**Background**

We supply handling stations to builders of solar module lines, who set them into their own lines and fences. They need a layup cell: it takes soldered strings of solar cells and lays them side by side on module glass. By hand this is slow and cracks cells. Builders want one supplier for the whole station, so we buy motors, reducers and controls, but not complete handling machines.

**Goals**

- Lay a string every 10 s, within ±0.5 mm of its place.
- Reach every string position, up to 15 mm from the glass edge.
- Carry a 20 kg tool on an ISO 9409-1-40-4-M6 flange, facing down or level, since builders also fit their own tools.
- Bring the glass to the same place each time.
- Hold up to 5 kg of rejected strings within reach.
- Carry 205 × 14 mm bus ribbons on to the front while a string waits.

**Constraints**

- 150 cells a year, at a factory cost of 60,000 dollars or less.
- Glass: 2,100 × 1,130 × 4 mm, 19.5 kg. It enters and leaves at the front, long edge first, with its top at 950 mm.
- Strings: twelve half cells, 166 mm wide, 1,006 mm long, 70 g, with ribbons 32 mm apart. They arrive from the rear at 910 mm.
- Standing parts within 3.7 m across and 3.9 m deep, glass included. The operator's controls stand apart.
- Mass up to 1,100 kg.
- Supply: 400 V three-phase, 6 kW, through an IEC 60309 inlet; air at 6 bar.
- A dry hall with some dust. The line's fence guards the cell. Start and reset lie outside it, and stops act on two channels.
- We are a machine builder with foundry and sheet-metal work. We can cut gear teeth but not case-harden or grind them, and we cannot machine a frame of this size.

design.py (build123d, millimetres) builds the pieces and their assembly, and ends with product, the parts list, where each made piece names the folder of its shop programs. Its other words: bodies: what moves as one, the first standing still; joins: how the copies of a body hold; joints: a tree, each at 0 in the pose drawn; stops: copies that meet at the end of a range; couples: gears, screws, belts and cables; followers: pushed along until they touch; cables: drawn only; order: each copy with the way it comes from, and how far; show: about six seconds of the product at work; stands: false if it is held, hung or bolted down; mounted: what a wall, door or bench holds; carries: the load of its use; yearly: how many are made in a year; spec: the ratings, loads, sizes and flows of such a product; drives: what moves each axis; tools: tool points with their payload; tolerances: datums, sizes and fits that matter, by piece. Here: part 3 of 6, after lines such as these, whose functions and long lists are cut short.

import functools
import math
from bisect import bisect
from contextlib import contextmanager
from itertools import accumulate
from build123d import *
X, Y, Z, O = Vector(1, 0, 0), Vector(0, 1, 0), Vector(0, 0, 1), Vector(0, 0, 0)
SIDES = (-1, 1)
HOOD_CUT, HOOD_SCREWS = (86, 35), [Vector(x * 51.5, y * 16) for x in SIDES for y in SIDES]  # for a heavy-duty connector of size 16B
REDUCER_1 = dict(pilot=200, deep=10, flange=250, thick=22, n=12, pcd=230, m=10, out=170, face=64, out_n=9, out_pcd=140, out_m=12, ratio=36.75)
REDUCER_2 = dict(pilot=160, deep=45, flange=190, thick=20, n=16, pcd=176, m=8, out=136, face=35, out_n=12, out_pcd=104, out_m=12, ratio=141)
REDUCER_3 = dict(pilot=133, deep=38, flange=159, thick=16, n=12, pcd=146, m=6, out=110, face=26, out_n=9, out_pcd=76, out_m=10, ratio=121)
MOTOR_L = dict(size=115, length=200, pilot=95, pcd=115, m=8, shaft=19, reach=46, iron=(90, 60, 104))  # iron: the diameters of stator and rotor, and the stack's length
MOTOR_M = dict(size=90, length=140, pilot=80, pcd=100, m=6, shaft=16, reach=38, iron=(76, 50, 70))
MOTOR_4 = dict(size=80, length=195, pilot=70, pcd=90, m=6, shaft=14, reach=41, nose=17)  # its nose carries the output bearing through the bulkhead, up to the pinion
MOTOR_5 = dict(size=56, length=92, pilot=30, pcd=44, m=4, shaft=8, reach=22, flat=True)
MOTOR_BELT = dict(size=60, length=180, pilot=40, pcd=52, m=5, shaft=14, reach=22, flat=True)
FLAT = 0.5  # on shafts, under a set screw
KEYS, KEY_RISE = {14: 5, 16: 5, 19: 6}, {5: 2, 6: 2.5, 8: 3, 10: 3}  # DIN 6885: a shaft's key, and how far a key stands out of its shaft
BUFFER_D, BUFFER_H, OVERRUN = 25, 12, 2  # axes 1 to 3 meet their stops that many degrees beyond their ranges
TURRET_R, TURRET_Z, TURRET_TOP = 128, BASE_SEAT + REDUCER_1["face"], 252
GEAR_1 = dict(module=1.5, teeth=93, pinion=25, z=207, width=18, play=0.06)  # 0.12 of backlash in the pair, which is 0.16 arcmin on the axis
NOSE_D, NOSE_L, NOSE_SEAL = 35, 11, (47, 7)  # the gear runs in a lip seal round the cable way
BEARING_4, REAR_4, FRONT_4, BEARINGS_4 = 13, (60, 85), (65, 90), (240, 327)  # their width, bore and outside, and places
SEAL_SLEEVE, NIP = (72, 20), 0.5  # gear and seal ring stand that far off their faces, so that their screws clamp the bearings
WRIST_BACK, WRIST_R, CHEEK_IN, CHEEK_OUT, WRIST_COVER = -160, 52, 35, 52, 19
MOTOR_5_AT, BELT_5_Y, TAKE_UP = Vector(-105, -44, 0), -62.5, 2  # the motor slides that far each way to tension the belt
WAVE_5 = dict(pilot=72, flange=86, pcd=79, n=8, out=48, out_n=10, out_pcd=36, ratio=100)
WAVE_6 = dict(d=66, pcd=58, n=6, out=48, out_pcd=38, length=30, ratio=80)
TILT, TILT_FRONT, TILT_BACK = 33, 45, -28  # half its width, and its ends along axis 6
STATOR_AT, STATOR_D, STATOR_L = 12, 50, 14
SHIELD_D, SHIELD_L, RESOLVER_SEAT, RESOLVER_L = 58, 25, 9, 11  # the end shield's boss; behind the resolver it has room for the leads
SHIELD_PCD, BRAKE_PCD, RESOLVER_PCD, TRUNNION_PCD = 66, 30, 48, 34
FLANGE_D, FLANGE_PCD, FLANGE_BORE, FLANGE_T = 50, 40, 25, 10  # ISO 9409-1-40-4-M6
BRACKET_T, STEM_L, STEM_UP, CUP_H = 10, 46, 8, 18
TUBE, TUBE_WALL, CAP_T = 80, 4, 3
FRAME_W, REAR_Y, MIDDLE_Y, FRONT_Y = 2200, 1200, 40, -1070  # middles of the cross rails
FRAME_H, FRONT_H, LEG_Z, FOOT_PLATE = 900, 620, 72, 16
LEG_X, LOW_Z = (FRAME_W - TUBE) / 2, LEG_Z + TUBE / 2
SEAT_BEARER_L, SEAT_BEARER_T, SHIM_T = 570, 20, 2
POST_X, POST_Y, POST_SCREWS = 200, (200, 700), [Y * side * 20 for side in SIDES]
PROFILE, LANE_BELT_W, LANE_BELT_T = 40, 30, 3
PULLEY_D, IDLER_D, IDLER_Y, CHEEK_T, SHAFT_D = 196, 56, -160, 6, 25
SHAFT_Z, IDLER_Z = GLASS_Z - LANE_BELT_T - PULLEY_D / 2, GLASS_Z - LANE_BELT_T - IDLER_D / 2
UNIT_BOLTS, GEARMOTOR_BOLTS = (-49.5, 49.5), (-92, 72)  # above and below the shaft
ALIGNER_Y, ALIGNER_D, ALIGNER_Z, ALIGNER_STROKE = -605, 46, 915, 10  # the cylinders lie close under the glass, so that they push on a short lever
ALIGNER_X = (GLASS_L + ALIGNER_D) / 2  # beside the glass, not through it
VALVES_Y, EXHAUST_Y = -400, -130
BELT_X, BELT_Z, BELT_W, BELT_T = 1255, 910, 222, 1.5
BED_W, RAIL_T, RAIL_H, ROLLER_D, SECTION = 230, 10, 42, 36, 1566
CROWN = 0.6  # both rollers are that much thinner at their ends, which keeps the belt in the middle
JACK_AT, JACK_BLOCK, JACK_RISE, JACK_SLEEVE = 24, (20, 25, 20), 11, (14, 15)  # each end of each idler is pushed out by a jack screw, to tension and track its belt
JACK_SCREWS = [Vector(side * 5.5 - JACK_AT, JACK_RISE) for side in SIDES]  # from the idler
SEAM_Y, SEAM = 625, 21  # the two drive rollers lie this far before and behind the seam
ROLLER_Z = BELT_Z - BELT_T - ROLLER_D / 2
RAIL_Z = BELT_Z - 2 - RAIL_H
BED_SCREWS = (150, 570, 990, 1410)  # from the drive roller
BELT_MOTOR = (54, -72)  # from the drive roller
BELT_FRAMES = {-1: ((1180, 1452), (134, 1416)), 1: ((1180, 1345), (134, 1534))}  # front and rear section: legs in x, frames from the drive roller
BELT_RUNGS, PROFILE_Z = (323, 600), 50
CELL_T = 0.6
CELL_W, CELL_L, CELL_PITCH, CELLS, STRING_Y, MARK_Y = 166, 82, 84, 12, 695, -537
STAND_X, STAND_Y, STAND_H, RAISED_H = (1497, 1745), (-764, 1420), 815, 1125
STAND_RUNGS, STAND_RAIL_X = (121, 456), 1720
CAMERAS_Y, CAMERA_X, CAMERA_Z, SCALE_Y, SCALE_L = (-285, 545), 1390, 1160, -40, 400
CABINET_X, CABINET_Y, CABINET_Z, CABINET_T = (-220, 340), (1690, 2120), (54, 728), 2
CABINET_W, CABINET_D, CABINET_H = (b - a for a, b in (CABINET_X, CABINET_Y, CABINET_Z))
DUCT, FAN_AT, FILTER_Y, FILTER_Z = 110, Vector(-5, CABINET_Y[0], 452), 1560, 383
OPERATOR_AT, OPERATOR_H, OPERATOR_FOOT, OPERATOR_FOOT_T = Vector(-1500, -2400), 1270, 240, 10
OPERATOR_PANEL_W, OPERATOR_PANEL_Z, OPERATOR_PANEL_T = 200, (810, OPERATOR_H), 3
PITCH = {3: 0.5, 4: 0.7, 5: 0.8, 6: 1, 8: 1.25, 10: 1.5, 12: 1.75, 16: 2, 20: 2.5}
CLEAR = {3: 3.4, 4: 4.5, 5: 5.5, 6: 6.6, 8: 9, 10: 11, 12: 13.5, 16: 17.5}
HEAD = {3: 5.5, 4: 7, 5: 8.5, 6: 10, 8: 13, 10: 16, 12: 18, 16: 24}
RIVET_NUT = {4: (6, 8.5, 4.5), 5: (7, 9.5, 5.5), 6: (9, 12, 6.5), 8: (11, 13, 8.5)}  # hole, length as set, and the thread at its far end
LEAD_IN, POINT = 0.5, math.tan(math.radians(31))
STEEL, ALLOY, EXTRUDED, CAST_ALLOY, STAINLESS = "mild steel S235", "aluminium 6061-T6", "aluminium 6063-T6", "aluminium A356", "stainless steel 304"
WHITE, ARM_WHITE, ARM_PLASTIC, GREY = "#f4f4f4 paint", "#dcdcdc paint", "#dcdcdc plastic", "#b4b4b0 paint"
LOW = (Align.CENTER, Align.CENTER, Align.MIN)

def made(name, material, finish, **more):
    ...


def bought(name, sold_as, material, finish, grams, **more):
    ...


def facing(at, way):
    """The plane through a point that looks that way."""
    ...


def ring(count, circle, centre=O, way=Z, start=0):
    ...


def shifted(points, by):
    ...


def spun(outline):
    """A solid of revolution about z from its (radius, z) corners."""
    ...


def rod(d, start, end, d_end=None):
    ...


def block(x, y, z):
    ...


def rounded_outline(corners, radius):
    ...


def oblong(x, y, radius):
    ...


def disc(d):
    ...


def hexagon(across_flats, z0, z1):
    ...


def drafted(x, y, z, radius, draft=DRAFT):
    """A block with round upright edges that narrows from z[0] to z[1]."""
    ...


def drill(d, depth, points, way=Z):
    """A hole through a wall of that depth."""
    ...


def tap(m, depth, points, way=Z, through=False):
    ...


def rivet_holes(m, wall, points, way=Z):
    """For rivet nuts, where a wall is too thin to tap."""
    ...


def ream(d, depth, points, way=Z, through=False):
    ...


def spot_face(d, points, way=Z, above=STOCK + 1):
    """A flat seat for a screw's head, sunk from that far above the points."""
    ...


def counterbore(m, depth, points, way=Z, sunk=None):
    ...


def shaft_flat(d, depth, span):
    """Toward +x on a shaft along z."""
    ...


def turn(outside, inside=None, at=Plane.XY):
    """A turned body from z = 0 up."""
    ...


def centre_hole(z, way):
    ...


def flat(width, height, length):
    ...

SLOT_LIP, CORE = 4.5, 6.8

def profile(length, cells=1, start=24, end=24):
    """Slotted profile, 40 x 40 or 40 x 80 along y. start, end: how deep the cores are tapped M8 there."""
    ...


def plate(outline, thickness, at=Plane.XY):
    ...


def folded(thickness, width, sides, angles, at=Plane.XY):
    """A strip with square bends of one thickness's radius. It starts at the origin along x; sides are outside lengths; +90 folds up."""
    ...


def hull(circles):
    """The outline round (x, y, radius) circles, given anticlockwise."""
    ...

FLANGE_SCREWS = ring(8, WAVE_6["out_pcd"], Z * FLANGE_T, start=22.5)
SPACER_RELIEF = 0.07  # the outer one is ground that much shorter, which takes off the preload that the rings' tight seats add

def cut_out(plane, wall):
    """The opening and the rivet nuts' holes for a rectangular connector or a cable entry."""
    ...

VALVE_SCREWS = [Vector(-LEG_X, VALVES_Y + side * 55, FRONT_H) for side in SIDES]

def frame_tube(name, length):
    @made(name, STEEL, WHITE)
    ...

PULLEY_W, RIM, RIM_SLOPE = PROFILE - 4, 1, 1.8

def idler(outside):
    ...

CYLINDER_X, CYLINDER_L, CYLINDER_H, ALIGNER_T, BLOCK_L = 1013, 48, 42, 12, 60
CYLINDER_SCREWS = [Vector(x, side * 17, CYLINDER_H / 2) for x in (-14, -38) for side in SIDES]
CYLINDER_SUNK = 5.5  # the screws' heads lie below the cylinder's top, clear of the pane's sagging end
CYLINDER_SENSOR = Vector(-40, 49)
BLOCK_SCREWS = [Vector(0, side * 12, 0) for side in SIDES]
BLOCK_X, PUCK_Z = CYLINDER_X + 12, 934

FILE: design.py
ALIGNER_SEAT = ALIGNER_Z - CYLINDER_H / 2
make_aligner_post = frame_tube("Aligner post", ALIGNER_SEAT - ALIGNER_T - FRONT_H)


@made("Aligner bracket", STEEL, WHITE)
def make_aligner_bracket():
    """Welded on its post."""
    with BuildPart() as part:
        plate(oblong((-CYLINDER_L - 4, FRAME_W / 2 - CYLINDER_X), (-50, 50), 8), ALIGNER_T)
        tap(5, ALIGNER_T, shifted(CYLINDER_SCREWS, Z * (ALIGNER_T - CYLINDER_H / 2)), through=True)
    return part.part


@made("Puck block", ALLOY, "aluminium")
def make_puck_block():
    height = PUCK_Z - ALIGNER_Z + 16
    with BuildPart() as part:
        flat(BLOCK_L, 40, height)
        counterbore(6, BLOCK_L, shifted(BLOCK_SCREWS, Vector(BLOCK_L / 2, 0, 16)), X, sunk=8)
        tap(8, 16, [(ALIGNER_X - BLOCK_X - BLOCK_L / 2, 0, height)])
    return part.part


@made("Aligner puck", "acetal (POM)", "#0b4a8f plastic")
def make_aligner_puck():
    with BuildPart() as part:
        turn([(ALIGNER_D, 28)], [(8.5, 18), (17, 10)])
    return part.part


# ---------------------------------------------------------------- the string conveyor; x runs from the drive roller, y up from its axis
RAIL_X = (BED_W + RAIL_T) / 2
MOTOR_PLATE_SCREWS = [(40, -8), (80, -8)]
BED_SCREW_Z = 3
BELT_SENSOR = Vector(BELT_X - RAIL_X - RAIL_T / 2, SEAM_Y + SEAM + sum(x for x, _ in MOTOR_PLATE_SCREWS) / 2, ROLLER_Z + MOTOR_PLATE_SCREWS[0][1])  # on the holes that the other rail has for its motor
SENSOR_IN, SENSOR_RANGE, SENSOR_TILT = 78, 40, 20  # its beam comes down on the string's leading edge that far in from the rail, between two ribbons
SENSOR_HEAD = Pos(BELT_SENSOR.Y - STRING_Y, BELT_Z + CELL_T - BELT_SENSOR.Z, -SENSOR_IN) * Rot(0, 0, -SENSOR_TILT) * Pos(0, SENSOR_RANGE, 0)
SENSOR_PLUG = Vector(12, 8, SENSOR_IN + 6)
MOTOR_PLATE_T = 5
GUARD_R, GUARD_H = 20, 26  # over the toothed belt
GUARD_FRAME = Pos(BELT_MOTOR[0] / 2, BELT_MOTOR[1] / 2) * Rot(0, 0, math.degrees(math.atan2(*BELT_MOTOR[::-1])))
GUARD_EARS = [Y * side * (GUARD_R + 5.5) for side in SIDES]
BLACK = "black anodised"


@made("Belt rail", ALLOY, BLACK)
def make_belt_rail():
    low = RAIL_Z - ROLLER_Z
    with BuildPart() as part:
        plate(oblong((1 - SEAM, SECTION + 22), (low, low + RAIL_H), 4), RAIL_T)
        with BuildSketch():  # the idler slides here to tension the belt
            with Locations((SECTION, 0)):
                SlotCenterToCenter(12, 7.2)
        extrude(amount=RAIL_T, mode=Mode.SUBTRACT)
        ream(23.99, RAIL_T, [Z * RAIL_T], through=True)
        drill(CLEAR[4], RAIL_T, [(x, BED_SCREW_Z, RAIL_T) for x in BED_SCREWS])
        tap(5, RAIL_T, [(x, y, RAIL_T) for x, y in MOTOR_PLATE_SCREWS] + shifted(JACK_SCREWS, Vector(SECTION, 0, RAIL_T)), through=True)
        tap(5, 10, [(x, low, RAIL_T / 2) for x in sorted({x for _, frames in BELT_FRAMES.values() for x in frames})], -Y)
    return part.part


@made("Slider bed", STAINLESS, "stainless steel")
def make_slider_bed():
    """x across, y along from its middle, z up from the rollers' axis."""
    with BuildPart() as part:
        folded(2, SECTION - 2 * 24, (28, BED_W, 28), (90, 90), Plane((BED_W / 2, 0, ROLLER_D / 2 - 28), x_dir=Z, z_dir=-X))
        for side in SIDES:
            rivet_holes(4, 2, [(side * BED_W / 2, x - SECTION / 2, BED_SCREW_Z) for x in BED_SCREWS], X * side)
    return part.part


def crowned(d, length):
    """Straight over its middle half, and tapered from there."""
    return [(d - CROWN, 2), (d - CROWN, length / 4 - 2, d), (d, length / 2), (d, length / 4 - 2, d - CROWN), (d - CROWN, 2)]


@made("Drive roller", ALLOY, "aluminium")
def make_drive_roller():
    with BuildPart() as part:
        turn([(12.01, 7), (14, 1), *crowned(ROLLER_D, BED_W - 2), (14, 1), (12.01, 9), (12.01, 1, 11.97), (11.97, 20)])
        shaft_flat(12, FLAT, (BED_W + 24, BED_W + 42))
        centre_hole(0, -Z)
    return part.part


@made("Belt idler", ALLOY, "aluminium")
def make_belt_idler():
    with BuildPart() as part:
        idler(crowned(ROLLER_D, BED_W - 2))
    return part.part


@made("Belt axle", "steel C45", "steel")
def make_belt_axle():
    with BuildPart() as part:
        turn([(12.01, 9), (16, BED_W - 18), (12.01, 9)])
        for z, way in ((0, -Z), (BED_W, Z)):
            tap(6, 13, [Z * z], way)
    return part.part


@made("Motor plate", STEEL, "black paint")
def make_motor_plate():
    (x, y), t = BELT_MOTOR, MOTOR_PLATE_T
    with BuildPart() as part:
        plate(rounded_outline([(-GUARD_R, GUARD_R), (-GUARD_R, -GUARD_R), (x - 32, y - 32), (x + 38, y - 32), (x + 38, GUARD_R)], 6), t)
        drill(16, t, [Z * t])
        with Locations((x, y)):
            Cylinder(MOTOR_BELT["pilot"] / 2 + 0.3, t, align=LOW, mode=Mode.SUBTRACT)
        drill(CLEAR[5], t, ring(4, MOTOR_BELT["pcd"], Vector(x, y, t), start=45))
        with BuildSketch():  # the plate slides here to tension the belt
            with Locations(*MOTOR_PLATE_SCREWS):
                SlotCenterToCenter(2 * TAKE_UP, CLEAR[5], rotation=GUARD_FRAME.orientation.Z)
        extrude(amount=t, mode=Mode.SUBTRACT)
        tap(4, t, [(GUARD_FRAME * Pos(ear + Z * t)).position for ear in GUARD_EARS], through=True)
    return part.part


@made("Belt guard", "PETG", "black plastic")
def make_belt_guard():
    half = math.hypot(*BELT_MOTOR) / 2
    with BuildPart() as part:
        extrude(hull([(-half, 0, GUARD_R), (half, 0, GUARD_R)]), GUARD_H, Z)
        extrude(hull([(0, ear.Y, 6) for ear in GUARD_EARS]), GUARD_H, Z)
        extrude(hull([(-half, 0, GUARD_R - 2), (half, 0, GUARD_R - 2)]), GUARD_H - 2, Z, mode=Mode.SUBTRACT)
        add([rod(CLEAR[4], ear, ear + Z * GUARD_H) for ear in GUARD_EARS], mode=Mode.SUBTRACT)
    return part.part


# ---------------------------------------------------------------- stands of slotted profile
FOOT_THREAD, BUTT_SUNK, BAR_Z = 42, 13, RAIL_Z - PROFILE / 2
BAR_START = BELT_X - RAIL_X - 12
STAND_L, RUNG_L = STAND_Y[1] - STAND_Y[0] - PROFILE, STAND_X[1] - STAND_X[0] - PROFILE
STAND_TOP_Z, RAISED_Z = STAND_H - PROFILE / 2, RAISED_H - PROFILE


def slotted(name, length, start=24, end=24, cells=1, holes=(), rail_screws=()):
    """holes: (place along it, side of the head) of the screws that cross it."""
    @made(name, EXTRUDED, "#a4a4a8 anodised")
    def make():
        with BuildPart() as part:
            profile(length, cells, start, end)
            for k, (z, way) in enumerate(holes):
                depth = PROFILE * (cells if way.Y else 1)
                seat = Z * z + way * (depth / 2 - BUTT_SUNK)
                spot_face(HEAD[8] + 1, [seat], way, BUTT_SUNK)
                if (z, -way) not in holes[:k]:
                    drill(CLEAR[8], depth - BUTT_SUNK, [seat], way)
            if rail_screws:
                counterbore(5, PROFILE, [(0, -PROFILE / 2, z) for z in rail_screws], -Y, sunk=BUTT_SUNK)
        return part.part
    return make


def bearer_end(right_leg):
    return max(right_leg + PROFILE / 2, 2 * BELT_X - BAR_START)


def belt_frame(side, word):
    (left, right), _ = BELT_FRAMES[side]
    rung, end = right - left - PROFILE, bearer_end(right)
    return (slotted(f"{word} rung", rung),
            slotted(f"{word} bearer", end - BAR_START, 0, 0, holes=[(x - BAR_START, Y) for x in (left, right)], rail_screws=[BELT_X + s * RAIL_X - BAR_START for s in SIDES]))


make_front_rung, make_front_bearer = belt_frame(-1, "Front")
make_rear_rung, make_rear_bearer = belt_frame(1, "Rear")
make_belt_leg = slotted("Belt leg", RAIL_Z - PROFILE - PROFILE_Z, FOOT_THREAD, holes=[(z - PROFILE_Z, X) for z in BELT_RUNGS])
make_stand_leg = slotted("Stand leg", STAND_H - PROFILE - PROFILE_Z, FOOT_THREAD, holes=[(z - PROFILE_Z, X) for z in STAND_RUNGS])
make_raised_post = slotted("Raised post", RAISED_H - PROFILE_Z, FOOT_THREAD, 0,
                           holes=[*[(z - PROFILE_Z, -X) for z in (*STAND_RUNGS, STAND_TOP_Z)], *[(RAISED_Z + s * PROFILE / 2 - PROFILE_Z, Y * t) for s in SIDES for t in SIDES]])
make_middle_post = slotted("Middle post", RAISED_H - 2 * PROFILE - PROFILE_Z, FOOT_THREAD, 26)
make_stand_rung = slotted("Stand rung", RUNG_L, holes=[(RUNG_L / 2, X)])
make_stand_top = slotted("Stand top", RUNG_L + PROFILE, end=0, holes=[(RUNG_L + PROFILE / 2, Y), *[(STAND_RAIL_X - STAND_X[0] - PROFILE / 2, X * s) for s in SIDES]])
make_stand_tie = slotted("Stand tie", STAND_L)
make_raised_rail = slotted("Raised rail", STAND_L, cells=2, holes=[(STAND_L / 2, Y)])

SADDLE_T, SADDLE_SCREWS, CAMERA_SCREWS = 15, [Vector(0, side * 24, 0) for side in SIDES], [Vector(0, side * 10, 0) for side in SIDES]


@made("Camera saddle", ALLOY, "aluminium")
def make_camera_saddle():
    with BuildPart() as part:
        plate(oblong((-20, 20), (-35, 35), 5), SADDLE_T)
        drill(CLEAR[6], SADDLE_T, shifted(SADDLE_SCREWS, Z * SADDLE_T))
        counterbore(6, SADDLE_T, [O], -Z)
    return part.part


@made("Camera post", "stainless steel 303", "stainless steel")
def make_camera_post():
    with BuildPart() as part:
        turn([(19.95, 80)])
        tap(6, 14, [O], -Z)
    return part.part


@made("Camera arm", ALLOY, "aluminium")
def make_camera_arm():
    reach = CAMERA_X - STAND_X[0]
    with BuildPart() as part:
        plate(oblong((reach - 20, 30), (-18, 18), 6), SADDLE_T)
        ream(20, SADDLE_T, [Z * SADDLE_T], through=True)
        drill(CLEAR[4], SADDLE_T, shifted(CAMERA_SCREWS, Vector(reach, 0, SADDLE_T)))
        tap(6, 21, [(30, 0, SADDLE_T / 2)], X, through=True)
    return part.part


SCALE_TICKS = [(y, 14 if y % 50 == 0 else 8) for y in range(20 - SCALE_L // 2, SCALE_L // 2 - 19, 10)]


@made("Rail scale", STAINLESS, "stainless steel")
def make_rail_scale():
    with BuildPart() as part:
        plate(oblong((-12, 12), (-SCALE_L / 2, SCALE_L / 2), 3), 1)
        drill(CLEAR[6], 1, [(0, side * (SCALE_L / 2 - 10), 1) for side in SIDES])
        add([block((-10, length - 10), (y - 0.1, y + 0.1), (0.7, 1)) for y, length in SCALE_TICKS], mode=Mode.SUBTRACT)
    return part.part


# ---------------------------------------------------------------- the cabinet, in the cell's coordinates
CABINET_MID, DOOR_LIP = sum(CABINET_X) / 2, 25
CABINET_FEET = [Vector(x + dx, y + dy, 0) for x, dx in zip(CABINET_X, (22, -22)) for y, dy in zip(CABINET_Y, (45, -45))]
DOOR_Y, DOOR_Z, HINGE_D, HINGE_L, HINGES_Z = CABINET_Y[1] + 2, sum(CABINET_Z) / 2, 12, 60, (170, 610)  # the door's inner face, 2 off the lips on its gasket
HINGE = Vector(CABINET_X[1] + HINGE_D / 2, DOOR_Y + CABINET_T)
DOOR_LOCK, DOOR_REVEAL = Vector(CABINET_X[0] + 53, DOOR_Y + CABINET_T, DOOR_Z), 8
PANEL_T = 8
PANEL_Y = CABINET_Y[0] + CABINET_T + PANEL_T
CABINET_UNITS = {"Drive unit": (Vector(60, PANEL_Y, 210), (440, 230, 240)), "Control computer": (Vector(215, PANEL_Y, 470), (170, 200, 150)),
                 "Power supply": (Vector(-130, PANEL_Y, 615), (120, 125, 110)), "Circuit breaker": (Vector(-145, PANEL_Y, 460), (94, 75, 110)),
                 "Fuse block": (Vector(-5, PANEL_Y, 555), (100, 60, 60))}  # place on the panel and size
CABINET_MOTORS, CABINET_LINK, CABINET_USER, POWER_ENTRY, SIGNAL_ENTRY = (Vector(x, CABINET_Y[0], z) for x, z in ((30, 620), (120, 620), (170, 620), (265, 620), (265, 680)))
# The cables through the two entries, each with its diameter and place; the signal entry keeps blank inserts for the fence's stop buttons and door switch
POWER_LINES = {"gearmotor": (9, -26, 0), "front belt": (11, 0, 0), "rear belt": (11, 26, 0)}
SIGNAL_LINES = {"glass sensor": (4, -32, 8), "valves": (6, -16, -8), "exhaust valve": (5, -16, 8), "belt sensor": (4, 0, 8), "front camera": (6, 16, 8), "rear camera": (6, 32, 8), "station": (8, 16, -8), "pendant": (8, 32, -8)}
STOP_BUTTON, MAIN_SWITCH, MAINS_INLET = (Vector(CABINET_X[1], y, z) for y, z in ((1965, 680), (2050, 660), (2050, 470)))  # on the wall toward the string infeed
INLET_SCREWS = ring(4, 85, start=45)
PANEL_EARTHS = [Vector(x, PANEL_Y, z) for x, z in ((-180, 385), (240, 360))]  # the mains' earth, and the door's strap
DOOR_EARTH, SHELL_EARTH = Vector(240, DOOR_Y, 300), Vector(100, CABINET_Y[0], 690)
AIR_INLET = Vector(CABINET_MID, CABINET_Y[1] - 110, CABINET_Z[0])
FILTER_SCREWS = [X * side * 170 for side in SIDES]
HANDLE_SCREWS = (50, 270)
HANDLE_X = (CABINET_X[0] + 14, CABINET_X[1] - 14)


def unit_screws(name):
    at, size = CABINET_UNITS[name]
    return [at + Vector(x * (size[0] / 2 - 10), 0, z * (size[2] / 2 - 15)) for x in SIDES for z in SIDES]


@made("Cabinet shell", "steel DC01", GREY)
def make_cabinet_shell():
    with BuildPart() as part:
        folded(CABINET_T, CABINET_H, (DOOR_LIP, CABINET_D, CABINET_W, CABINET_D, DOOR_LIP), (90,) * 4, Plane((CABINET_X[0] + DOOR_LIP, CABINET_Y[1], sum(CABINET_Z) / 2), x_dir=-X, z_dir=-Y))
        add(rod(112, FAN_AT, FAN_AT + Y * CABINET_T), mode=Mode.SUBTRACT)
        rivet_holes(4, CABINET_T, ring(4, 148, FAN_AT, -Y, 45), -Y)
        rivet_holes(6, CABINET_T, [SHELL_EARTH], -Y)
        drill(25.4, CABINET_T, [CABINET_LINK], -Y)
        drill(16.3, CABINET_T, [CABINET_USER], -Y)
        for at in (CABINET_MOTORS, POWER_ENTRY, SIGNAL_ENTRY):
            cut_out(facing(at, -Y), CABINET_T)
        drill(22.4, CABINET_T, [STOP_BUTTON, MAIN_SWITCH], X)
        add(rod(52, MAINS_INLET, MAINS_INLET - X * CABINET_T), mode=Mode.SUBTRACT)
        rivet_holes(4, CABINET_T, [facing(MAINS_INLET, X).from_local_coords(p) for p in INLET_SCREWS], X)
    return part.part


@made("Door sill", "steel DC01", GREY)
def make_door_sill():
    """Between the shell's lips, above and below the opening, so that the gasket bears all round."""
    with BuildPart() as part:
        plate(oblong((CABINET_X[0] + DOOR_LIP, CABINET_X[1] - DOOR_LIP), (0, DOOR_LIP), 0), CABINET_T)
    return part.part


@made("Mounting panel", STEEL, GREY)
def make_mounting_panel():
    """Welded to the cabinet's front wall, clear of the fan and the sockets."""
    corners = [(-200, 80), (310, 80), (310, 560), (115, 560), (115, 350), (-90, 350), (-90, 520), (50, 520), (50, 590), (-55, 590), (-55, 685), (-200, 685)]
    with BuildPart() as part:
        plate(rounded_outline(corners, 8), PANEL_T, Plane((0, PANEL_Y, 0), x_dir=X, z_dir=-Y))
        tap(5, PANEL_T, [p for name in CABINET_UNITS for p in unit_screws(name)], Y, through=True)
        tap(6, PANEL_T, PANEL_EARTHS, Y, through=True)
    return part.part


@made("Cabinet floor", STEEL, GREY)
def make_cabinet_floor():
    with BuildPart() as part:
        plate(oblong(CABINET_X, (FILTER_Y, CABINET_Y[1]), 4), 4, Plane.XY.offset(CABINET_Z[0] - 4))
        rivet_holes(8, 4, shifted(CABINET_FEET, Z * CABINET_Z[0]))
        rivet_holes(4, 4, shifted(FILTER_SCREWS, AIR_INLET))
        with BuildSketch(Plane(AIR_INLET)):  # air comes in here, through a filter
            with GridLocations(20, 0, 15, 1):
                SlotOverall(110, 8, rotation=90)
        extrude(amount=-4, mode=Mode.SUBTRACT)
    return part.part


@made("Cabinet lid", "steel DC01", "#d0d0cc paint")
def make_cabinet_lid():
    """It is seam-welded to the duct lid and the shell, so the roof is closed."""
    start = CABINET_Y[0] + DUCT
    with BuildPart() as part:
        plate(oblong(CABINET_X, (start, CABINET_Y[1]), 0), CABINET_T, Plane.XY.offset(CABINET_Z[1]))
        rivet_holes(4, CABINET_T, [(x, start + y, CABINET_Z[1] + CABINET_T) for x in HANDLE_X for y in HANDLE_SCREWS])
    return part.part


@made("Duct lid", "steel DC01", "#d0d0cc paint")
def make_duct_lid():
    with BuildPart() as part:
        plate(oblong(CABINET_X, (CABINET_Y[0], CABINET_Y[0] + DUCT), 0), CABINET_T, Plane.XY.offset(CABINET_Z[1]))
    return part.part


@made("Filter box", "steel DC01", GREY)
def make_filter_box():
    """A closed bay for a mains filter or transformer; it is left empty."""
    depth = CABINET_Y[0] - FILTER_Y
    with BuildPart() as part:
        folded(CABINET_T, FILTER_Z - CABINET_Z[0], (depth, CABINET_W - 10, depth), (90, 90), Plane((CABINET_X[0] + 5, CABINET_Y[0], (FILTER_Z + CABINET_Z[0]) / 2), x_dir=-Y, z_dir=X))
    return part.part


@made("Filter box lid", "steel DC01", "#e0e0dc paint")
def make_filter_box_lid():
    with BuildPart() as part:
        plate(oblong((CABINET_X[0] + 5, CABINET_X[1] - 5), (FILTER_Y, CABINET_Y[0]), 2), CABINET_T, Plane.XY.offset(FILTER_Z))
        add(rod(8, (CABINET_MID, FILTER_Y + 40, FILTER_Z), (CABINET_MID, FILTER_Y + 40, FILTER_Z + CABINET_T)), mode=Mode.SUBTRACT)
    return part.part


@made("Fan hood", "steel DC01", "#d0d0cc paint")
def make_fan_hood():
    with BuildPart() as part:
        folded(CABINET_T, 150, (70, 24), (90,), Plane(FAN_AT + Z * 100, x_dir=-Y, z_dir=-Z))
    return part.part


def door_outline(inset):
    return oblong((CABINET_X[0] + inset, CABINET_X[1] - inset), (CABINET_Z[0] + inset, CABINET_Z[1] - inset), 4)


@made("Cabinet door", "steel DC01", GREY)
def make_cabinet_door():
    with BuildPart() as part:
        plate(door_outline(DOOR_REVEAL), CABINET_T, Plane((0, DOOR_Y + CABINET_T, 0), x_dir=X, z_dir=-Y))
        drill(19.3, CABINET_T, [DOOR_LOCK], Y)
    return part.part


@made("Lifting rail", ALLOY, BLACK)
def make_lifting_rail():
    with BuildPart() as part:
        flat(20, 20, CABINET_D - DUCT)
        counterbore(4, 20, [(0, 10, z) for z in HANDLE_SCREWS], Y, sunk=8)
    return part.part


# ---------------------------------------------------------------- the operator's post; on its panel y is the height
STATION, PENDANT = (Vector(0, z, OPERATOR_PANEL_T) for z in (1232, 830))
STATION_SCREWS, STATION_GLAND, PENDANT_SCREWS = [X * side * 88 for side in SIDES], X * 60, [Vector(side * 60, 125) for side in SIDES]
make_operator_post = frame_tube("Operator post", OPERATOR_H - OPERATOR_FOOT_T)


@made("Post foot", STEEL, WHITE)
def make_post_foot():
    half = OPERATOR_FOOT / 2
    with BuildPart() as part:
        plate(oblong((-half, half), (-half, half), 20), OPERATOR_FOOT_T)
        drill(CLEAR[12], OPERATOR_FOOT_T, [(x * (half - 25), y * (half - 25), OPERATOR_FOOT_T) for x in SIDES for y in SIDES])  # for floor anchors
    return part.part


@made("Operator panel", STEEL, WHITE)
def make_operator_panel():
    with BuildPart() as part:
        plate(oblong((-OPERATOR_PANEL_W / 2, OPERATOR_PANEL_W / 2), OPERATOR_PANEL_Z, 10), OPERATOR_PANEL_T)
        rivet_holes(4, OPERATOR_PANEL_T, shifted(STATION_SCREWS, STATION) + shifted(PENDANT_SCREWS, PENDANT))
        drill(16.3, OPERATOR_PANEL_T, [STATION + STATION_GLAND])
    return part.part


# ---------------------------------------------------------------- bought units, drawn to their outside sizes
def simple(name, sold_as, material, finish, grams, build, **more):
    """A bought piece whose features are added by build()."""
    @bought(name, sold_as, material, finish, grams, **more)
    def make():
        with BuildPart() as part:
            build()
        return part.part
    return make


def sleeve(outer, inner, z0, z1):
    return spun([(inner / 2, z0), (outer / 2, z0), (outer / 2, z1), (inner / 2, z1)])


def flat_cut(d, depth, z0, z1):
    return block((d / 2 - depth, d), (-d, d), (z0, z1))


def d_bore(d, depth, z0, z1):
    return sleeve(d, 0, z0, z1) - flat_cut(d, depth, z0, z1)


def shaft_key(d, z0, z1, room=0):
    return block((0, d / 2 + KEY_RISE[KEYS[d]] + room), (-KEYS[d] / 2, KEYS[d] / 2), (z0, z1))


def male(d, z0, z1, pitch=None):
    return [{"male": True, "d": d, "pitch": pitch or PITCH[d], "from": [0, 0, z0], "to": [0, 0, z1]}]


def cycloidal_reducer(name, r, sold_as, grams, motor=None, back=0):
    """Case, main bearings, discs, output carrier and input. Without a motor it is the hollow kind."""
    deep, out, face = r["deep"], r["out"], r["face"]
    end = face - 9 if not motor else r["thick"]
    waist = (4 - deep + 12, face - 2 * r["out_m"] - 8)
    races = [Solid.make_torus(out / 2, 4, Plane.XY.offset(z)) for z in (8 - deep, end - 7)]
    gear = motor["shaft"] + 10 if motor else 78

    def case():
        add([sleeve(r["pilot"] - 0.08, out + 0.4, -deep, end), sleeve(r["flange"], out + 0.4, 0, r["thick"])])
        add([Solid.make_torus(out / 2, 4.2, Plane.XY.offset(z)) for z in (8 - deep, end - 7)], mode=Mode.SUBTRACT)
        add(sleeve(r["pilot"], r["pilot"] - 3.2, -6.4, -3.6), mode=Mode.SUBTRACT)
        drill(CLEAR[r["m"]], r["thick"], ring(r["n"], r["pcd"], Z * r["thick"], start=180 / r["n"]))

    def carrier():
        add(sleeve(out - 0.04, 0 if motor else 52, 2 - deep, face))
        add([sleeve(out + 2, out - 36, *waist), sleeve(gear + 1, 0, -deep, 12 if motor else 42), *[Solid.make_torus(out / 2, 4.2, Plane.XY.offset(z)) for z in (8 - deep, end - 7)]], mode=Mode.SUBTRACT)
        tap(r["out_m"], 1.75 * r["out_m"], ring(r["out_n"], r["out_pcd"], Z * face))
        if motor:
            add(sleeve(out / 2 - 15.04, 0, face, face + 4))
            ream(8, 10, [(0, out / 4 - 1, face)])
        else:
            add(sleeve(gear + 8.2, 0, -0.05, 6.05), mode=Mode.SUBTRACT)

    def discs():
        lobes, half = 39, (waist[1] - waist[0]) / 2
        edge = [Vector(out / 2 - 2 + 1.5 * math.cos(k * math.pi / 2), 0).rotate(Axis.Z, 90 * k / lobes) for k in range(4 * lobes)]
        disc = Solid.extrude(Face(Wire([Edge.make_spline(edge, periodic=True)]), [Wire.make_circle(out / 2 - 18)]), Z * (half - 0.2))
        add([Pos(0, 0, waist[0] + k * (half + 0.2)) * disc.rotate(Axis.Z, 180 * k) for k in range(2)])

    def input_gear():
        if motor:
            add(sleeve(gear, 0, -back, 10))
            add([sleeve(motor["shaft"] - 0.02, 0, -back, 34 - back), shaft_key(motor["shaft"], -back, 34 - back, 0.3)], mode=Mode.SUBTRACT)
        else:
            add(sleeve(gear + 8, 56, 0, 6))
            top = TURRET_Z - GEAR_1["z"]
            add([sleeve(gear, 56, top, 40), sleeve(70, 56, top - GEAR_1["width"], top), block((30, 35 + KEY_RISE[10]), (-5, 5), (top - GEAR_1["width"], top))])

    return [simple(f"{name} {part}", sold_as, "hardened steel", finish, round(grams * share), build) for part, finish, share, build in (
        ("case", ARM_WHITE, 0.35, case), ("bearings", "bright steel", 0.022, lambda: add(races)), ("discs", "bright steel", 0.068, discs), ("output", "steel", 0.538, carrier), ("input", "bright steel", 0.022, input_gear))] + [
        simple(f"{name} seal", sold_as, "rubber", "black rubber", 2, lambda: add(Solid.make_torus(r["pilot"] / 2 - 0.6, 1, Plane.XY.offset(-5))))]  # an O-ring, squeezed from 2 to 1.6


make_reducer_1_case, make_reducer_1_bearings, make_reducer_1_discs, make_reducer_1_output, make_reducer_1_input, make_reducer_1_seal = cycloidal_reducer(
    "Reducer 1", REDUCER_1, "hollow cycloidal reducer size 100, 36.75 to 1, 980 N m, with main bearings, lip seal and O-ring", 19500)
make_reducer_2_case, make_reducer_2_bearings, make_reducer_2_discs, make_reducer_2_output, make_reducer_2_input, make_reducer_2_seal = cycloidal_reducer(
    "Reducer 2", REDUCER_2, "cycloidal reducer size 100, 141 to 1, 1000 N m, with main bearings, lip seal and O-ring", 13900, MOTOR_L, 62)
make_reducer_3_case, make_reducer_3_bearings, make_reducer_3_discs, make_reducer_3_output, make_reducer_3_input, make_reducer_3_seal = cycloidal_reducer(
    "Reducer 3", REDUCER_3, "cycloidal reducer size 42, 121 to 1, 412 N m, with main bearings, lip seal and O-ring", 6300, MOTOR_M, 50)

def servo_motor(name, m, sold_as, grams, finish, tapped=False, geared=False, round_frame=False):
    """The flange lies on z = 0 and the shaft points up; the plug box is on the tail."""
    size, length, shaft, nose = m["size"], m["length"], m["shaft"], m.get("nose", 3)
    room, core, stack = m.get("iron", (0.76 * size, 0.46 * size, 0.45 * length))
    holes = ring(4, m["pcd"], start=45)
    zones = [(-a * length, long - a * length) for a, long in ((0.62, stack), (0.8, 0.14 * length), (0.93, 0.09 * length))]  # stator, brake, resolver
    cores = (core, shaft + 8, shaft + 6)

    def case():
        add(Solid.extrude(disc(size) if round_frame else oblong((-size / 2, size / 2), (-size / 2, size / 2), size / 12), Z * -length))
        if not tapped:
            add([Solid.extrude(Pos(0, 0, -m["m"] - 5) * Rot(0, 0, 90 * k) * oblong((holes[0].X - m["m"] - 1, size), (holes[0].X - m["m"] - 1, size), m["m"]), Z * -length) for k in range(4)], mode=Mode.SUBTRACT)
        add([sleeve(m["pilot"] - 0.03, 0, 0, nose), block((-size / 5, size / 5), (-size / 5, size / 5), (-length - size / 8, -length))])
        if "nose" in m:
            chamfer(edges().sort_by(Axis.Z)[-1], LEAD_IN)
        add([sleeve(shaft + 0.2, 0, -0.95 * length, nose), sleeve(room, 0, zones[-1][0], zones[0][1])], mode=Mode.SUBTRACT)
        tap(m["m"], 2.5 * m["m"], holes) if tapped else drill(CLEAR[m["m"]], m["m"] + 5, holes)

    def rotor():
        add([sleeve(shaft, 0, -0.94 * length, m["reach"]), *[sleeve(d, 0, a + 1, b - 1) for d, (a, b) in zip(cores, zones)]])
        if m.get("flat"):
            add(flat_cut(shaft, FLAT, 6, m["reach"]), mode=Mode.SUBTRACT)
        else:
            add(shaft_key(shaft, m["reach"] - 17, m["reach"]))

    inside = [(part, look, share, lambda d=d, z=z: add(sleeve(room, d + 1, *z))) for (part, look, share), d, z in zip((("stator", "copper", 0.23), ("brake", "blackened steel", 0.09), ("resolver", "brass", 0.03)), cores, zones)]
    return [simple(f"{name} {part}", sold_as, "steel", look, round(grams * share), build) for part, look, share, build in (("case", finish, 0.47, case), *inside, ("shaft" if geared else "rotor", "bright steel", 0.18, rotor))]


make_large_motor_case, make_large_motor_stator, make_large_motor_brake, make_large_motor_resolver, make_large_motor_rotor = servo_motor(
    "Large motor", MOTOR_L, "AC servo motor 115, 400 V 3 kW, 8.5 N m, 4500 rpm, with 24 V brake and resolver", 11500, ARM_WHITE)
make_elbow_motor_case, make_elbow_motor_stator, make_elbow_motor_brake, make_elbow_motor_resolver, make_elbow_motor_rotor = servo_motor(
    "Elbow motor", MOTOR_M, "AC servo motor 90, 400 V 1.4 kW, 3.8 N m, 4000 rpm, with 24 V brake and resolver", 5200, "black paint")
make_forearm_motor_case, make_forearm_motor_stator, make_forearm_motor_brake, make_forearm_motor_resolver, make_forearm_motor_shaft = servo_motor(
    "Forearm motor", MOTOR_4, "AC servo gear motor 80, 400 V 0.5 kW, 1.3 N m, planetary head 20 to 1 of 3 arcmin with a long nose, with 24 V brake and resolver", 4800, "black paint", geared=True)
make_wrist_motor_case, make_wrist_motor_stator, make_wrist_motor_brake, make_wrist_motor_resolver, make_wrist_motor_rotor = servo_motor(
    "Wrist motor", MOTOR_5, "AC servo motor 56, 400 V 0.3 kW, 0.55 N m, 6000 rpm, with 24 V brake and resolver", 1100, "black paint", True, round_frame=True)
make_belt_motor_case, make_belt_motor_stator, make_belt_motor_brake, make_belt_motor_resolver, make_belt_motor_shaft = servo_motor(
    "Belt motor", MOTOR_BELT, "AC servo gear motor 60, 400 V 400 W, 1.3 N m, planetary head 5 to 1, with 24 V brake and resolver", 2600, "black paint", True, True)


def wave_5_case():
    add([sleeve(WAVE_5["pilot"] - 0.03, WAVE_5["out"] + 0.4, CHEEK_IN - CHEEK_OUT, 0), sleeve(WAVE_5["flange"], WAVE_5["out"] + 0.4, 0, 4)])
    add(sleeve(60.4, 0, -15.2, -9.8), mode=Mode.SUBTRACT)
    drill(CLEAR[3], 4, ring(WAVE_5["n"], WAVE_5["pcd"], Z * 4, start=22.5))


def wave_5_output():
    low = TILT - CHEEK_OUT
    add([sleeve(WAVE_5["out"], 0, low, 1), sleeve(19.98, 0, low - 2, low), sleeve(60, 0, -15, -10)])
    add(sleeve(20.4, 0, -16.2, 1), mode=Mode.SUBTRACT)
    counterbore(4, 1 - low, ring(WAVE_5["out_n"], WAVE_5["out_pcd"], Z), sunk=9)


def wave_6_case():
    add([sleeve(WAVE_6["d"], 18.4, 0, 28), sleeve(39.98, 18.4, -3, 0)])
    add([sleeve(WAVE_6["out"] + 0.4, 0, 5.8, 28), sleeve(50.4, 0, 9.8, 16.2)], mode=Mode.SUBTRACT)
    counterbore(3, 28, ring(WAVE_6["n"], WAVE_6["pcd"], Z * 28), sunk=9)


def wave_6_output():
    top = WAVE_6["length"]
    add([sleeve(WAVE_6["out"], 0, 6, top), sleeve(50, 0, 10, 16), sleeve(19.98, 0, top, top + 3.5)])
    add([sleeve(18.4, 0, 0, 20.2), sleeve(28.4, 0, 9.9, 16.1)], mode=Mode.SUBTRACT)
    tap(4, 9, shifted(FLANGE_SCREWS, Z * (top - FLANGE_T)))


WAVE_5_NAME, WAVE_6_NAME = "flat strain wave reducer 20, 100 to 1, 40 N m, with crossed roller bearing", "strain wave reducer 17, 80 to 1, 22 N m, with crossed roller bearing and seal"
make_reducer_5_case = simple("Reducer 5 case", WAVE_5_NAME, "steel", "steel", 300, wave_5_case)
make_reducer_5_output = simple("Reducer 5 output", WAVE_5_NAME, "steel", "bright steel", 240, wave_5_output)
make_reducer_5_input = simple("Reducer 5 input", WAVE_5_NAME, "steel", "brass", 50, lambda: add([sleeve(20, 0, -16, 2), sleeve(8, 0, 2, 14.5) - flat_cut(8, FLAT, 5, 15)]))
make_reducer_6_case = simple("Reducer 6 case", WAVE_6_NAME, "steel", ARM_WHITE, 380, wave_6_case)
make_reducer_6_output = simple("Reducer 6 output", WAVE_6_NAME, "steel", "bright steel", 290, wave_6_output)
make_reducer_6_input = simple("Reducer 6 input", WAVE_6_NAME, "steel", "brass", 30, lambda: add(sleeve(18, 0, 1, 20).fuse(sleeve(28, 0, 10, 16)) - d_bore(8, 0.6, 1, 17)))
HAND_MOTOR, HAND_BRAKE, HAND_RESOLVER = "frameless servo motor 50 x 14, 400 V 0.25 kW, 0.42 N m, end turns potted", "spring-applied brake 0.5 N m, 24 V, D bore 14, 46 x 19", "frameless resolver size 15, bore 8"
make_hand_stator = simple("Hand stator", HAND_MOTOR, "laminated silicon steel and copper", "copper", 112, lambda: add([sleeve(STATOR_D, 35, 0, STATOR_L), sleeve(44, 36, -4, STATOR_L + 4)]))
make_hand_rotor = simple("Hand rotor", HAND_MOTOR, "steel ring with neodymium magnets", "nickel", 49, lambda: add(sleeve(33.8, 26, -2, STATOR_L + 2)))


def hand_brake():
    add(sleeve(46, 20.4, 0, 19))
    add(sleeve(38.4, 0, 12.8, 16.2), mode=Mode.SUBTRACT)
    tap(3, 7, ring(2, BRAKE_PCD, start=90), -Z)


make_hand_brake = simple("Hand brake", HAND_BRAKE, "steel", "blackened steel", 150, hand_brake)
make_hand_brake_disc = simple("Hand brake disc", HAND_BRAKE, "steel", "steel", 30, lambda: add(sleeve(20, 0, 8, 19).fuse(sleeve(38, 0, 13, 16)) - d_bore(14, 0.8, 8, 19)))
make_hand_resolver = simple("Hand resolver", f"stator of {HAND_RESOLVER}", "laminated silicon steel and copper", "brass", 45, lambda: add(sleeve(37, 20.6, 0, RESOLVER_L)))
make_hand_resolver_rotor = simple("Hand resolver rotor", f"rotor of {HAND_RESOLVER}", "laminated silicon steel and copper", "steel", 15, lambda: add(sleeve(20, 8, 1, 10)))


def ball_bearing(number, d, outside, width, grams, kind="sealed", play=0.05):
    sold_as = f"BEARING {number}" if d < 30 else f"ball bearing {number}, {d} x {outside} x {width}, {kind}"
    between = d + 0.32 * (outside - d)
    groove = sleeve(between + 1.5, 0, 0.3 * width, 0.7 * width)
    return (simple(f"Bearing {number} outer", sold_as, "bearing steel", "bright steel", round(grams * 0.7), lambda: add(sleeve(outside, between + 0.1, 0, width) - sleeve(between + 1.6, 0, 0.3 * width - play, 0.7 * width + play))),
            simple(f"Bearing {number} inner", sold_as, "bearing steel", "bright steel", round(grams * 0.3), lambda: add(sleeve(between, 0, 0, width).fuse(groove) - sleeve(d, 0, 0, width))))


make_bearing_6801_outer, make_bearing_6801_inner = ball_bearing(6801, 12, 21, 5, 6)
make_bearing_6901_outer, make_bearing_6901_inner = ball_bearing(6901, 12, 24, 6, 10)
make_bearing_6001_outer, make_bearing_6001_inner = ball_bearing(6001, 12, 28, 8, 22)
make_bearing_6809_outer, make_bearing_6809_inner = ball_bearing(6809, 45, 58, 7, 40)
ANGULAR = "angular contact 25 degrees, ground for a light preload back to back"
make_bearing_71912_outer, make_bearing_71912_inner = ball_bearing(71912, *REAR_4, BEARING_4, 190, ANGULAR)
make_bearing_71913_outer, make_bearing_71913_inner = ball_bearing(71913, *FRONT_4, BEARING_4, 200, ANGULAR, 0.05 + SPACER_RELIEF)


def lip_seal(name, d, outside, width, grams):
    r, h = d / 2, (outside - d) / 2
    corners = [(1, 0), (1, 1), (0.76, 1), (0.72, 0.28), (0.36, 0.28), (0.36, 0.95), (0.23, 0.95), (0, 0.72), (0.22, 0)]
    return simple(name, f"rotary shaft seal {d} x {outside} x {width}, type A, nbr", "rubber", "black rubber", grams, lambda: add(spun([(r + a * h, b * width) for a, b in corners])))


make_turret_seal = lip_seal("Turret seal", 50, 65, 8, 22)
make_gear_seal = lip_seal("Gear seal", NOSE_D, *NOSE_SEAL, 10)
make_forearm_seal = lip_seal("Forearm seal", SEAL_SLEEVE[0], 90, 10, 55)
make_seal_sleeve = simple("Seal sleeve", "inner ring 65 x 72 x 20 for a shaft seal, 60 HRC, plunge-ground", "bearing steel", "bright steel", 118,
                          lambda: turn([(SEAL_SLEEVE[0], SEAL_SLEEVE[1])], [(FRONT_4[0], SEAL_SLEEVE[1])]))
make_stop_buffer = simple("Stop buffer", "rubber stop buffer 25 x 12, one stud M6 x 8", "rubber", "black rubber", 14, threads=male(6, 0, -8),
                          build=lambda: add(spun([(0, -8), (3, -8), (3, 0), (BUFFER_D / 2, 0), (BUFFER_D / 2, BUFFER_H - 2), (BUFFER_D / 2 - 2, BUFFER_H), (0, BUFFER_H)])))


def timing_pulley(name, pitch, count, d, width, screw):
    """HTD, centred on z = 0, with a tapped hole between its flanges."""
    outside = pulley_d(pitch, count)

    def build():
        add(sleeve(outside, d, -width / 2, width / 2))
        add([rod(0.62 * pitch, p - Z * width, p + Z * width) for p in ring(count, outside - 0.2 * pitch)], mode=Mode.SUBTRACT)
        add([sleeve(outside + 4, d, *sorted((side * width / 2, side * (width / 2 + 0.7)))) for side in SIDES])
        tap(screw, (outside - d) / 2 + 1, [X * (outside / 2)], X, through=True)
    return simple(name, f"timing pulley HTD {pitch}M, {count} teeth, bore {d}, tapped M{screw}", "aluminium", "aluminium", round(width * outside / 20), build)


def pulley_d(pitch, count):
    return round(pitch * count / math.pi - {3: 0.76, 5: 1.14}[pitch], 2)


def band(name, sold_as, finish, grams, wheels, thickness, width):
    """An endless belt round (x, y, radius) wheels, centred on z = 0."""
    loop = lambda more: hull([(x, y, r + more) for x, y, r in wheels])
    return simple(name, sold_as, "rubber", finish, grams, lambda: add(Solid.extrude(Pos(0, 0, -width / 2) * (loop(thickness) - loop(0)).face(), Z * width)))


make_wrist_pulley = timing_pulley("Wrist pulley", 3, 24, MOTOR_5["shaft"], 6.6, 3)
make_roller_pulley = timing_pulley("Roller pulley", 5, 18, 12, 10, 4)
make_motor_pulley = timing_pulley("Motor pulley", 5, 18, MOTOR_BELT["shaft"], 10, 4)
make_wrist_belt = band("Wrist belt", "timing belt round-tooth 3 mm, 6 wide, endless, 282 long, 94 teeth", "black rubber", 5, [(0, 0, pulley_d(3, 24) / 2), (MOTOR_5_AT.X, 0, pulley_d(3, 24) / 2)], 1.2, 6)
make_roller_belt = band("Roller belt", "timing belt round-tooth 5 mm, 9 wide, endless, 270 long, 54 teeth", "black rubber", 7, [(0, 0, pulley_d(5, 18) / 2), (*BELT_MOTOR, pulley_d(5, 18) / 2)], 1.6, 9)
make_lane_belt = band("Lane belt", "polyurethane flat belt 30 x 3, spliced in place", "#1fc42a rubber", 250, [(FRONT_Y, SHAFT_Z, PULLEY_D / 2), (IDLER_Y, IDLER_Z, IDLER_D / 2)], LANE_BELT_T, LANE_BELT_W)
make_string_belt = band("String belt", "antistatic polyurethane conveyor belt 222 x 1.5, spliced in place", "#060606 rubber", 1300, [(0, 0, ROLLER_D / 2), (SECTION, 0, ROLLER_D / 2)], BELT_T, BELT_W)


def gearmotor():
    """x points to the rear, y down."""
    add(Solid.extrude(hull([(0, -GEARMOTOR_BOLTS[1], 13), (8, 0, 46), (0, -GEARMOTOR_BOLTS[0], 13), (-1, 0, 39)]), Z * 14))
    add(Solid.extrude(Pos(0, 0, 14) * oblong((-48, 52), (-48, 76), 22), Z * 82))
    add([block((-52, -40), (-30, 60), (z, z + 5)) for z in range(24, 90, 14)])
    add([rod(88, (50, 35, 60), (215, 35, 60)), rod(96, (215, 35, 60), (255, 35, 60)), block((110, 170), (-22, 0), (35, 85))])
    add([sleeve(40.4, 0, 0, 96), sleeve(70.4, 0, 39.8, 60.2)], mode=Mode.SUBTRACT)
    drill(CLEAR[10], 14, [(0, -z, 14) for z in GEARMOTOR_BOLTS])


def gearmotor_sleeve():
    add([sleeve(40, SHAFT_D, 2, 99), sleeve(70, SHAFT_D, 40, 60), block((-4, 4), (-15, 4.1 - SHAFT_D / 2), (20, 80))])


GEARMOTOR = "worm gear motor 400 V 0.2 kW, 50 to 1, 30 N m, hollow shaft 25 with key"
make_gearmotor = simple("Gearmotor", GEARMOTOR, "aluminium", "#2f4a96 paint", 6500, gearmotor)
make_gearmotor_sleeve = simple("Gearmotor sleeve", GEARMOTOR, "steel", "steel", 900, gearmotor_sleeve)


def bearing_unit():
    add([Solid.extrude(hull([(0, UNIT_BOLTS[0], 15), (1, 0, 33), (0, UNIT_BOLTS[1], 15), (-1, 0, 33)]), Z * 14), rod(64, Z * 14, Z * 27, 60)])
    add([sleeve(33.9, 0, 0, 27), sleeve(40.2, 0, 11.9, 20.1)], mode=Mode.SUBTRACT)
    drill(CLEAR[10], 14, [(0, z, 14) for z in UNIT_BOLTS])


def bearing_unit_ring():
    add([sleeve(33.7, SHAFT_D, 2, 36), sleeve(40, SHAFT_D, 12, 20)])
    tap(6, 4.8, [(16.85, 0, 31.5)], X, through=True)


BEARING_UNIT = "two-bolt flange bearing, bore 25, bolts 99 apart, M6 set screw"
make_bearing_unit = simple("Bearing unit", BEARING_UNIT, "cast iron", "#1c55b8 paint", 535, bearing_unit)
make_bearing_unit_ring = simple("Bearing unit ring", BEARING_UNIT, "bearing steel", "bright steel", 86, bearing_unit_ring)
make_key = simple("Key", "parallel key DIN 6885 B 8 x 7 x 36", "steel C45", "steel", 16, lambda: add(block((SHAFT_D / 2 - 4, SHAFT_D / 2 + 3), (-4, 4), (0, PULLEY_W))))


def cylinder_body():
    add(block((-CYLINDER_L, 0), (-46, 46), (-CYLINDER_H / 2, CYLINDER_H / 2)))
    add(block((CYLINDER_SENSOR.X, -10), (46, CYLINDER_SENSOR.Y + 3), (-3, 3)))  # it reads the piston's place, so a pane that stops short is reported
    add([rod(25, X * -34, X * (ALIGNER_STROKE - 26)), rod(10.1, X * -20, O), *[rod(16.1, (-CYLINDER_L, y, 0), (0, y, 0)) for y in (-32, 32)]], mode=Mode.SUBTRACT)
    counterbore(5, CYLINDER_H, CYLINDER_SCREWS, sunk=CYLINDER_SUNK)


def cylinder_slide():
    add([block((2, 12), (-45, 45), (-15, 15)), rod(10, X * -27, X * 2), rod(24.9, X * -34, X * -26), *[rod(16, (-CYLINDER_L, y, 0), (2, y, 0)) for y in (-32, 32)]])
    tap(6, 10, shifted(BLOCK_SCREWS, X * 12), X, through=True)


CYLINDER = "guided compact air cylinder 25 x 10 with ball bushes and a position sensor, double-acting, 295 N out and 247 N in at 6 bar"
make_cylinder = simple("Cylinder", CYLINDER, "aluminium", "aluminium", 450, cylinder_body)
make_cylinder_slide = simple("Cylinder slide", CYLINDER, "steel", "bright steel", 380, cylinder_slide)


def valve_island():
    add([block((-30, 30), (-65, 65), (0, 20)), *[block((-28, 28), (y - 9, y + 9), (20, 58)) for y in (-30, -10, 10, 30)]])
    add(rod(10, (18, 65, 10), (18, 85, 10)))  # air comes in here from the exhaust valve
    drill(CLEAR[6], 20, shifted(VALVE_SCREWS, Vector(LEG_X, -VALVES_Y, 20 - FRONT_H)))


make_valve_island = simple("Valve island", "valve island, four 5/2 solenoid valves 24 V, one with a reverse-flow regulator, two sensor inputs, 6 bar", "aluminium", "dark grey plastic", 700, valve_island)


def exhaust_valve():
    """Two spools, either of which empties the island. The ejectors' branch lies ahead of them, on the filter."""
    add([block((-30, 30), (-65, 65), (0, 20)), *[block((-28, 28), (y - 10, y + 10), (20, 80)) for y in (-34, -12)], block((-28, 28), (2, 42), (20, 80))])
    add([rod(16, (0, -34, 80), (0, -34, 105)), rod(10, (18, -65, 10), (18, -85, 10))])  # silencer and outlet
    add(rod(10, (-30, 22, 10), (-50, 22, 10)))  # the shop's air is coupled here
    drill(CLEAR[6], 20, shifted(VALVE_SCREWS, Vector(LEG_X, -VALVES_Y, 20 - FRONT_H)))


make_exhaust_valve = simple("Exhaust valve", "two-channel safety exhaust valve 24 V with position sensing and silencer, behind an inlet coupling, shut-off valve, filter regulator and branch for hose 6, 6 bar", "aluminium", "dark grey plastic", 1000, exhaust_valve)


def levelling_foot(name, m, d, seat, stud, anchor, tab, grams):
    """Its tab reaches out along y from under the leg, so that the floor is drilled through it once the leg is in line."""
    def build():
        add(spun([(0, 0), (d / 2, 0), (d / 2, 5), (m * 0.9, 16), (m / 2, 18), (m / 2, seat + stud), (0, seat + stud)]))
        add([hexagon(1.56 * m, z, z + 0.8 * m) for z in (18, seat - 0.8 * m)])
        extrude(hull([(0, 0, 2 * anchor), (0, tab, 1.5 * anchor)]), 5, Z)
        drill(CLEAR[anchor], 5, [(0, tab, 5)])
    return simple(name, f"levelling foot M{m}, base {d}, with lock nut and a tab for an M{anchor} floor anchor", "zinc steel", "zinc steel", grams, build, threads=male(m, seat, seat + stud))


make_frame_foot = levelling_foot("Frame foot", 16, 90, LEG_Z - FOOT_PLATE, 45, 12, 70, 490)
make_stand_foot = levelling_foot("Stand foot", 8, 64, PROFILE_Z, 32, 8, 44, 155)


def seat_shim():
    """Peeled until the seat plate lies level on all four without twist."""
    extrude(oblong((-TUBE / 2, TUBE / 2), (-TUBE / 2, TUBE / 2), 4), SHIM_T, Z)
    drill(CLEAR[12], SHIM_T, shifted(POST_SCREWS, Z * SHIM_T))


make_seat_shim = simple("Seat shim", "laminated shim 80 x 80 x 2, in leaves of 0.05", "stainless steel", "stainless steel", 95, seat_shim)
make_jack_sleeve = simple("Jack sleeve", "spacer sleeve 6.4 x 14 x 15, steel", "steel", "zinc steel", 14, lambda: add(sleeve(JACK_SLEEVE[0], 6.4, 0, JACK_SLEEVE[1])))


def slot_nut():
    """Its shoulders bear under the lips on z = 0; the slot runs along x."""
    section = [(-6.75, 0), (-6.75, -4), (-4.35, -6.4), (4.35, -6.4), (6.75, -4), (6.75, 0), (3.9, 0), (3.9, 1.2), (-3.9, 1.2), (-3.9, 0)]
    add(Solid.extrude(Face(Wire.make_polygon([(-11, y, z) for y, z in section])), X * 22))
    tap(6, 7.6, [Z * 1.2], through=True)


make_slot_nut = simple("Slot nut", "T-slot nut for profile, slot 8, M6, steel", "mild steel", "zinc steel", 14, slot_nut)
make_profile_cap = simple("Profile cap", "end cap for profile 40 x 40", "PA6", "light grey plastic", 6, lambda: add([Solid.extrude(oblong((-20, 20), (-20, 20), 2), Z * 3), rod(CORE + 0.04, O, Z * -8)]))
make_suction_cup = simple("Suction cup", "bellows suction cup 15 mm, 1.5 folds, silicone, M5 male, 6 N", "silicone rubber on brass", "#7d93b0 rubber", 3, threads=male(5, 0, 4.5), build=lambda: add(spun(
    [(1.1, 4.5), (2.5, 4.5), (2.5, 0), (4, 0), (4, -3), (3.5, -3), (3.5, -7), (6.9, -10), (6.9, -11), (5.2, -14), (7.5, -CUP_H), (6.3, -CUP_H), (4, -14), (5.7, -10.5), (1.1, -7)])))


def hose_tee():
    add([rod(5, Z * -4.5, O), rod(9, O, Z * 10), rod(10, (-13, 0, 10), (13, 0, 10))])
    add([rod(2.2, Z * -4.5, Z * 10), rod(4, (-13, 0, 10), (13, 0, 10))], mode=Mode.SUBTRACT)


make_hose_tee = simple("Hose tee", "push-in tee M5, hose 4", "brass", "dark grey plastic", 6, hose_tee, threads=male(5, 0, -4.5))


def ejector():
    add([block((-25, 25), (-11, 11), (0, 14)), block((-11, 11), (-11, 11), (14, 26))])
    drill(CLEAR[4], 14, [(side * 18, 0, 14) for side in SIDES])


def string_sensor():
    add([block((-11, 11), (-10, 10), (-5, 0)), block((-11, 11), (-36, -10), (-30, 0)), rod(12, (0, -23, -30), (0, -23, -42))])
    drill(CLEAR[6], 5, [O])


def camera():
    add([Solid.extrude(oblong((-18, 18), (-18, 18), 3), Z * -55), rod(28, Z * -55, Z * -135), *[sleeve(35, 0, z - 10, z) for z in (-65, -85, -105, -125)]])
    tap(4, 8, CAMERA_SCREWS)


def glass_sensor():
    """On a lane's cheek; it looks up, along y."""
    add([block((-9, 32), (-16, 9), (0, 2)), block((12, 32), (-16, 16), (2, 14))])
    drill(CLEAR[6], 2, [Z * 2])


def belt_sensor():
    """On the outside of a belt rail, about the middle of its two screws, with y up. Its arm holds the head over the belt, ahead of the string, so that the string lifts past it."""
    add([block((-30, 50), (-8, 8), (0, 3)), block((26, 50), (0, 74), (0, 3))])
    add([SENSOR_HEAD * shape for shape in (block((-6, 24), (0, 14), (-10, 10)), block((2, 24), (14, 17), (-10, SENSOR_IN + 3)), rod(6, SENSOR_PLUG, (SENSOR_PLUG.X, SENSOR_PLUG.Y, 0)))])
    add(SENSOR_HEAD * rod(7, O, Y), mode=Mode.SUBTRACT)  # its window
    slot = hull([(-4, 0, CLEAR[5] / 2), (4, 0, CLEAR[5] / 2)])  # it slides here, to set where the string stops
    add([Solid.extrude(Pos(X * side * 20) * slot, Z * 3) for side in SIDES], mode=Mode.SUBTRACT)


def rivet_nut(m):
    hole, length, thread = RIVET_NUT[m]

    def build():
        add(sleeve(hole, 0, -length, 0))
        add(sleeve(1.2 * m, 0, thread - length, 0), mode=Mode.SUBTRACT)
        tap(m, thread, [Z * (thread - length)], through=True)
    return simple(f"Rivet nut M{m}", f"blind rivet nut M{m}, reduced head, steel", "steel", "zinc steel", round(hole * hole * length / 350, 1), build)


def grommet(name, hole, length, cables, grams):
    """It holds the cables on one side of a joint; they twist beyond it."""
    return simple(name, f"split clamping grommet for a {hole} mm bore", "rubber", "black rubber", grams,
                  lambda: add(sleeve(hole + 0.4, 0, 0, length).cut(*[rod(d, (x, y, 0), (x, y, length)) for d, x, y in cables])))


CLIP_EYE = Vector(-27, 0, 22)


def harness_clip():
    """The harness runs along y."""
    add([sleeve(24, CLEAR[5], 0, 3), block((-30, -6), (-8, 8), (7, 10)), block((-11, -7), (-8, 8), (2, 10)), rod(27, CLIP_EYE - Y * 8, CLIP_EYE + Y * 8)])
    add(rod(22, CLIP_EYE - Y * 8, CLIP_EYE + Y * 8), mode=Mode.SUBTRACT)


def female(d, z0, z1, pitch):
    return [{**male(d, z0, z1, pitch)[0], "male": False}]


MUSHROOM = spun([(0, 6), (10, 6), (10, 18), (20, 20), (18, 30), (0, 33)])


def panel_switch(name, sold_as, finish, head, size):
    """The head goes through the wall; its contacts, with their ring nut, go on from behind."""
    return (simple(name, sold_as, "PA6", finish, 60, lambda: add([sleeve(30, 0, 0, 6), sleeve(22, 0, -12, 0), head]), threads=male(22, 0, -12, 1.5)),
            simple(f"{name} contacts", sold_as, "PA6", "dark grey plastic", 70, lambda: add(block((-size / 2, size / 2), (-size / 2, size / 2), (0, 48)) - sleeve(22, 0, 0, 12)), threads=female(22, 0, 12, 1.5)))


def round_socket(name, sold_as, m, across, length, grams):
    """With its plug in, and its lock nut."""
    return (simple(name, sold_as, "zinc", "black plastic", grams, lambda: add([hexagon(across + 2, 0, 4), sleeve(across, 0, 4, length), sleeve(m, 0, -16, 0)]), threads=male(m, 0, -16, 1.5)),
            simple(f"{name} nut", f"lock nut M{m} x 1.5", "brass", "nickel", round(grams / 8), lambda: add(hexagon(across, 0, 4) - sleeve(m, 0, 0, 4)), threads=female(m, 0, 4, 1.5)))


def hood_flange(height):
    extrude(oblong((-57, 57), (-22, 22), 5), 4, Z)
    extrude(oblong((-46, 46), (-21, 21), 5), height, Z)
    drill(CLEAR[4], 4, shifted(HOOD_SCREWS, Z * 4))


def motor_socket():
    """With its hood latched on."""
    hood_flange(28)
    add([drafted((-45, 45), (-20, 20), (28, 66), 6, 5), rod(30, Z * 66, Z * 80), block((-41, 41), (-16.5, 16.5), (-22, 0))])
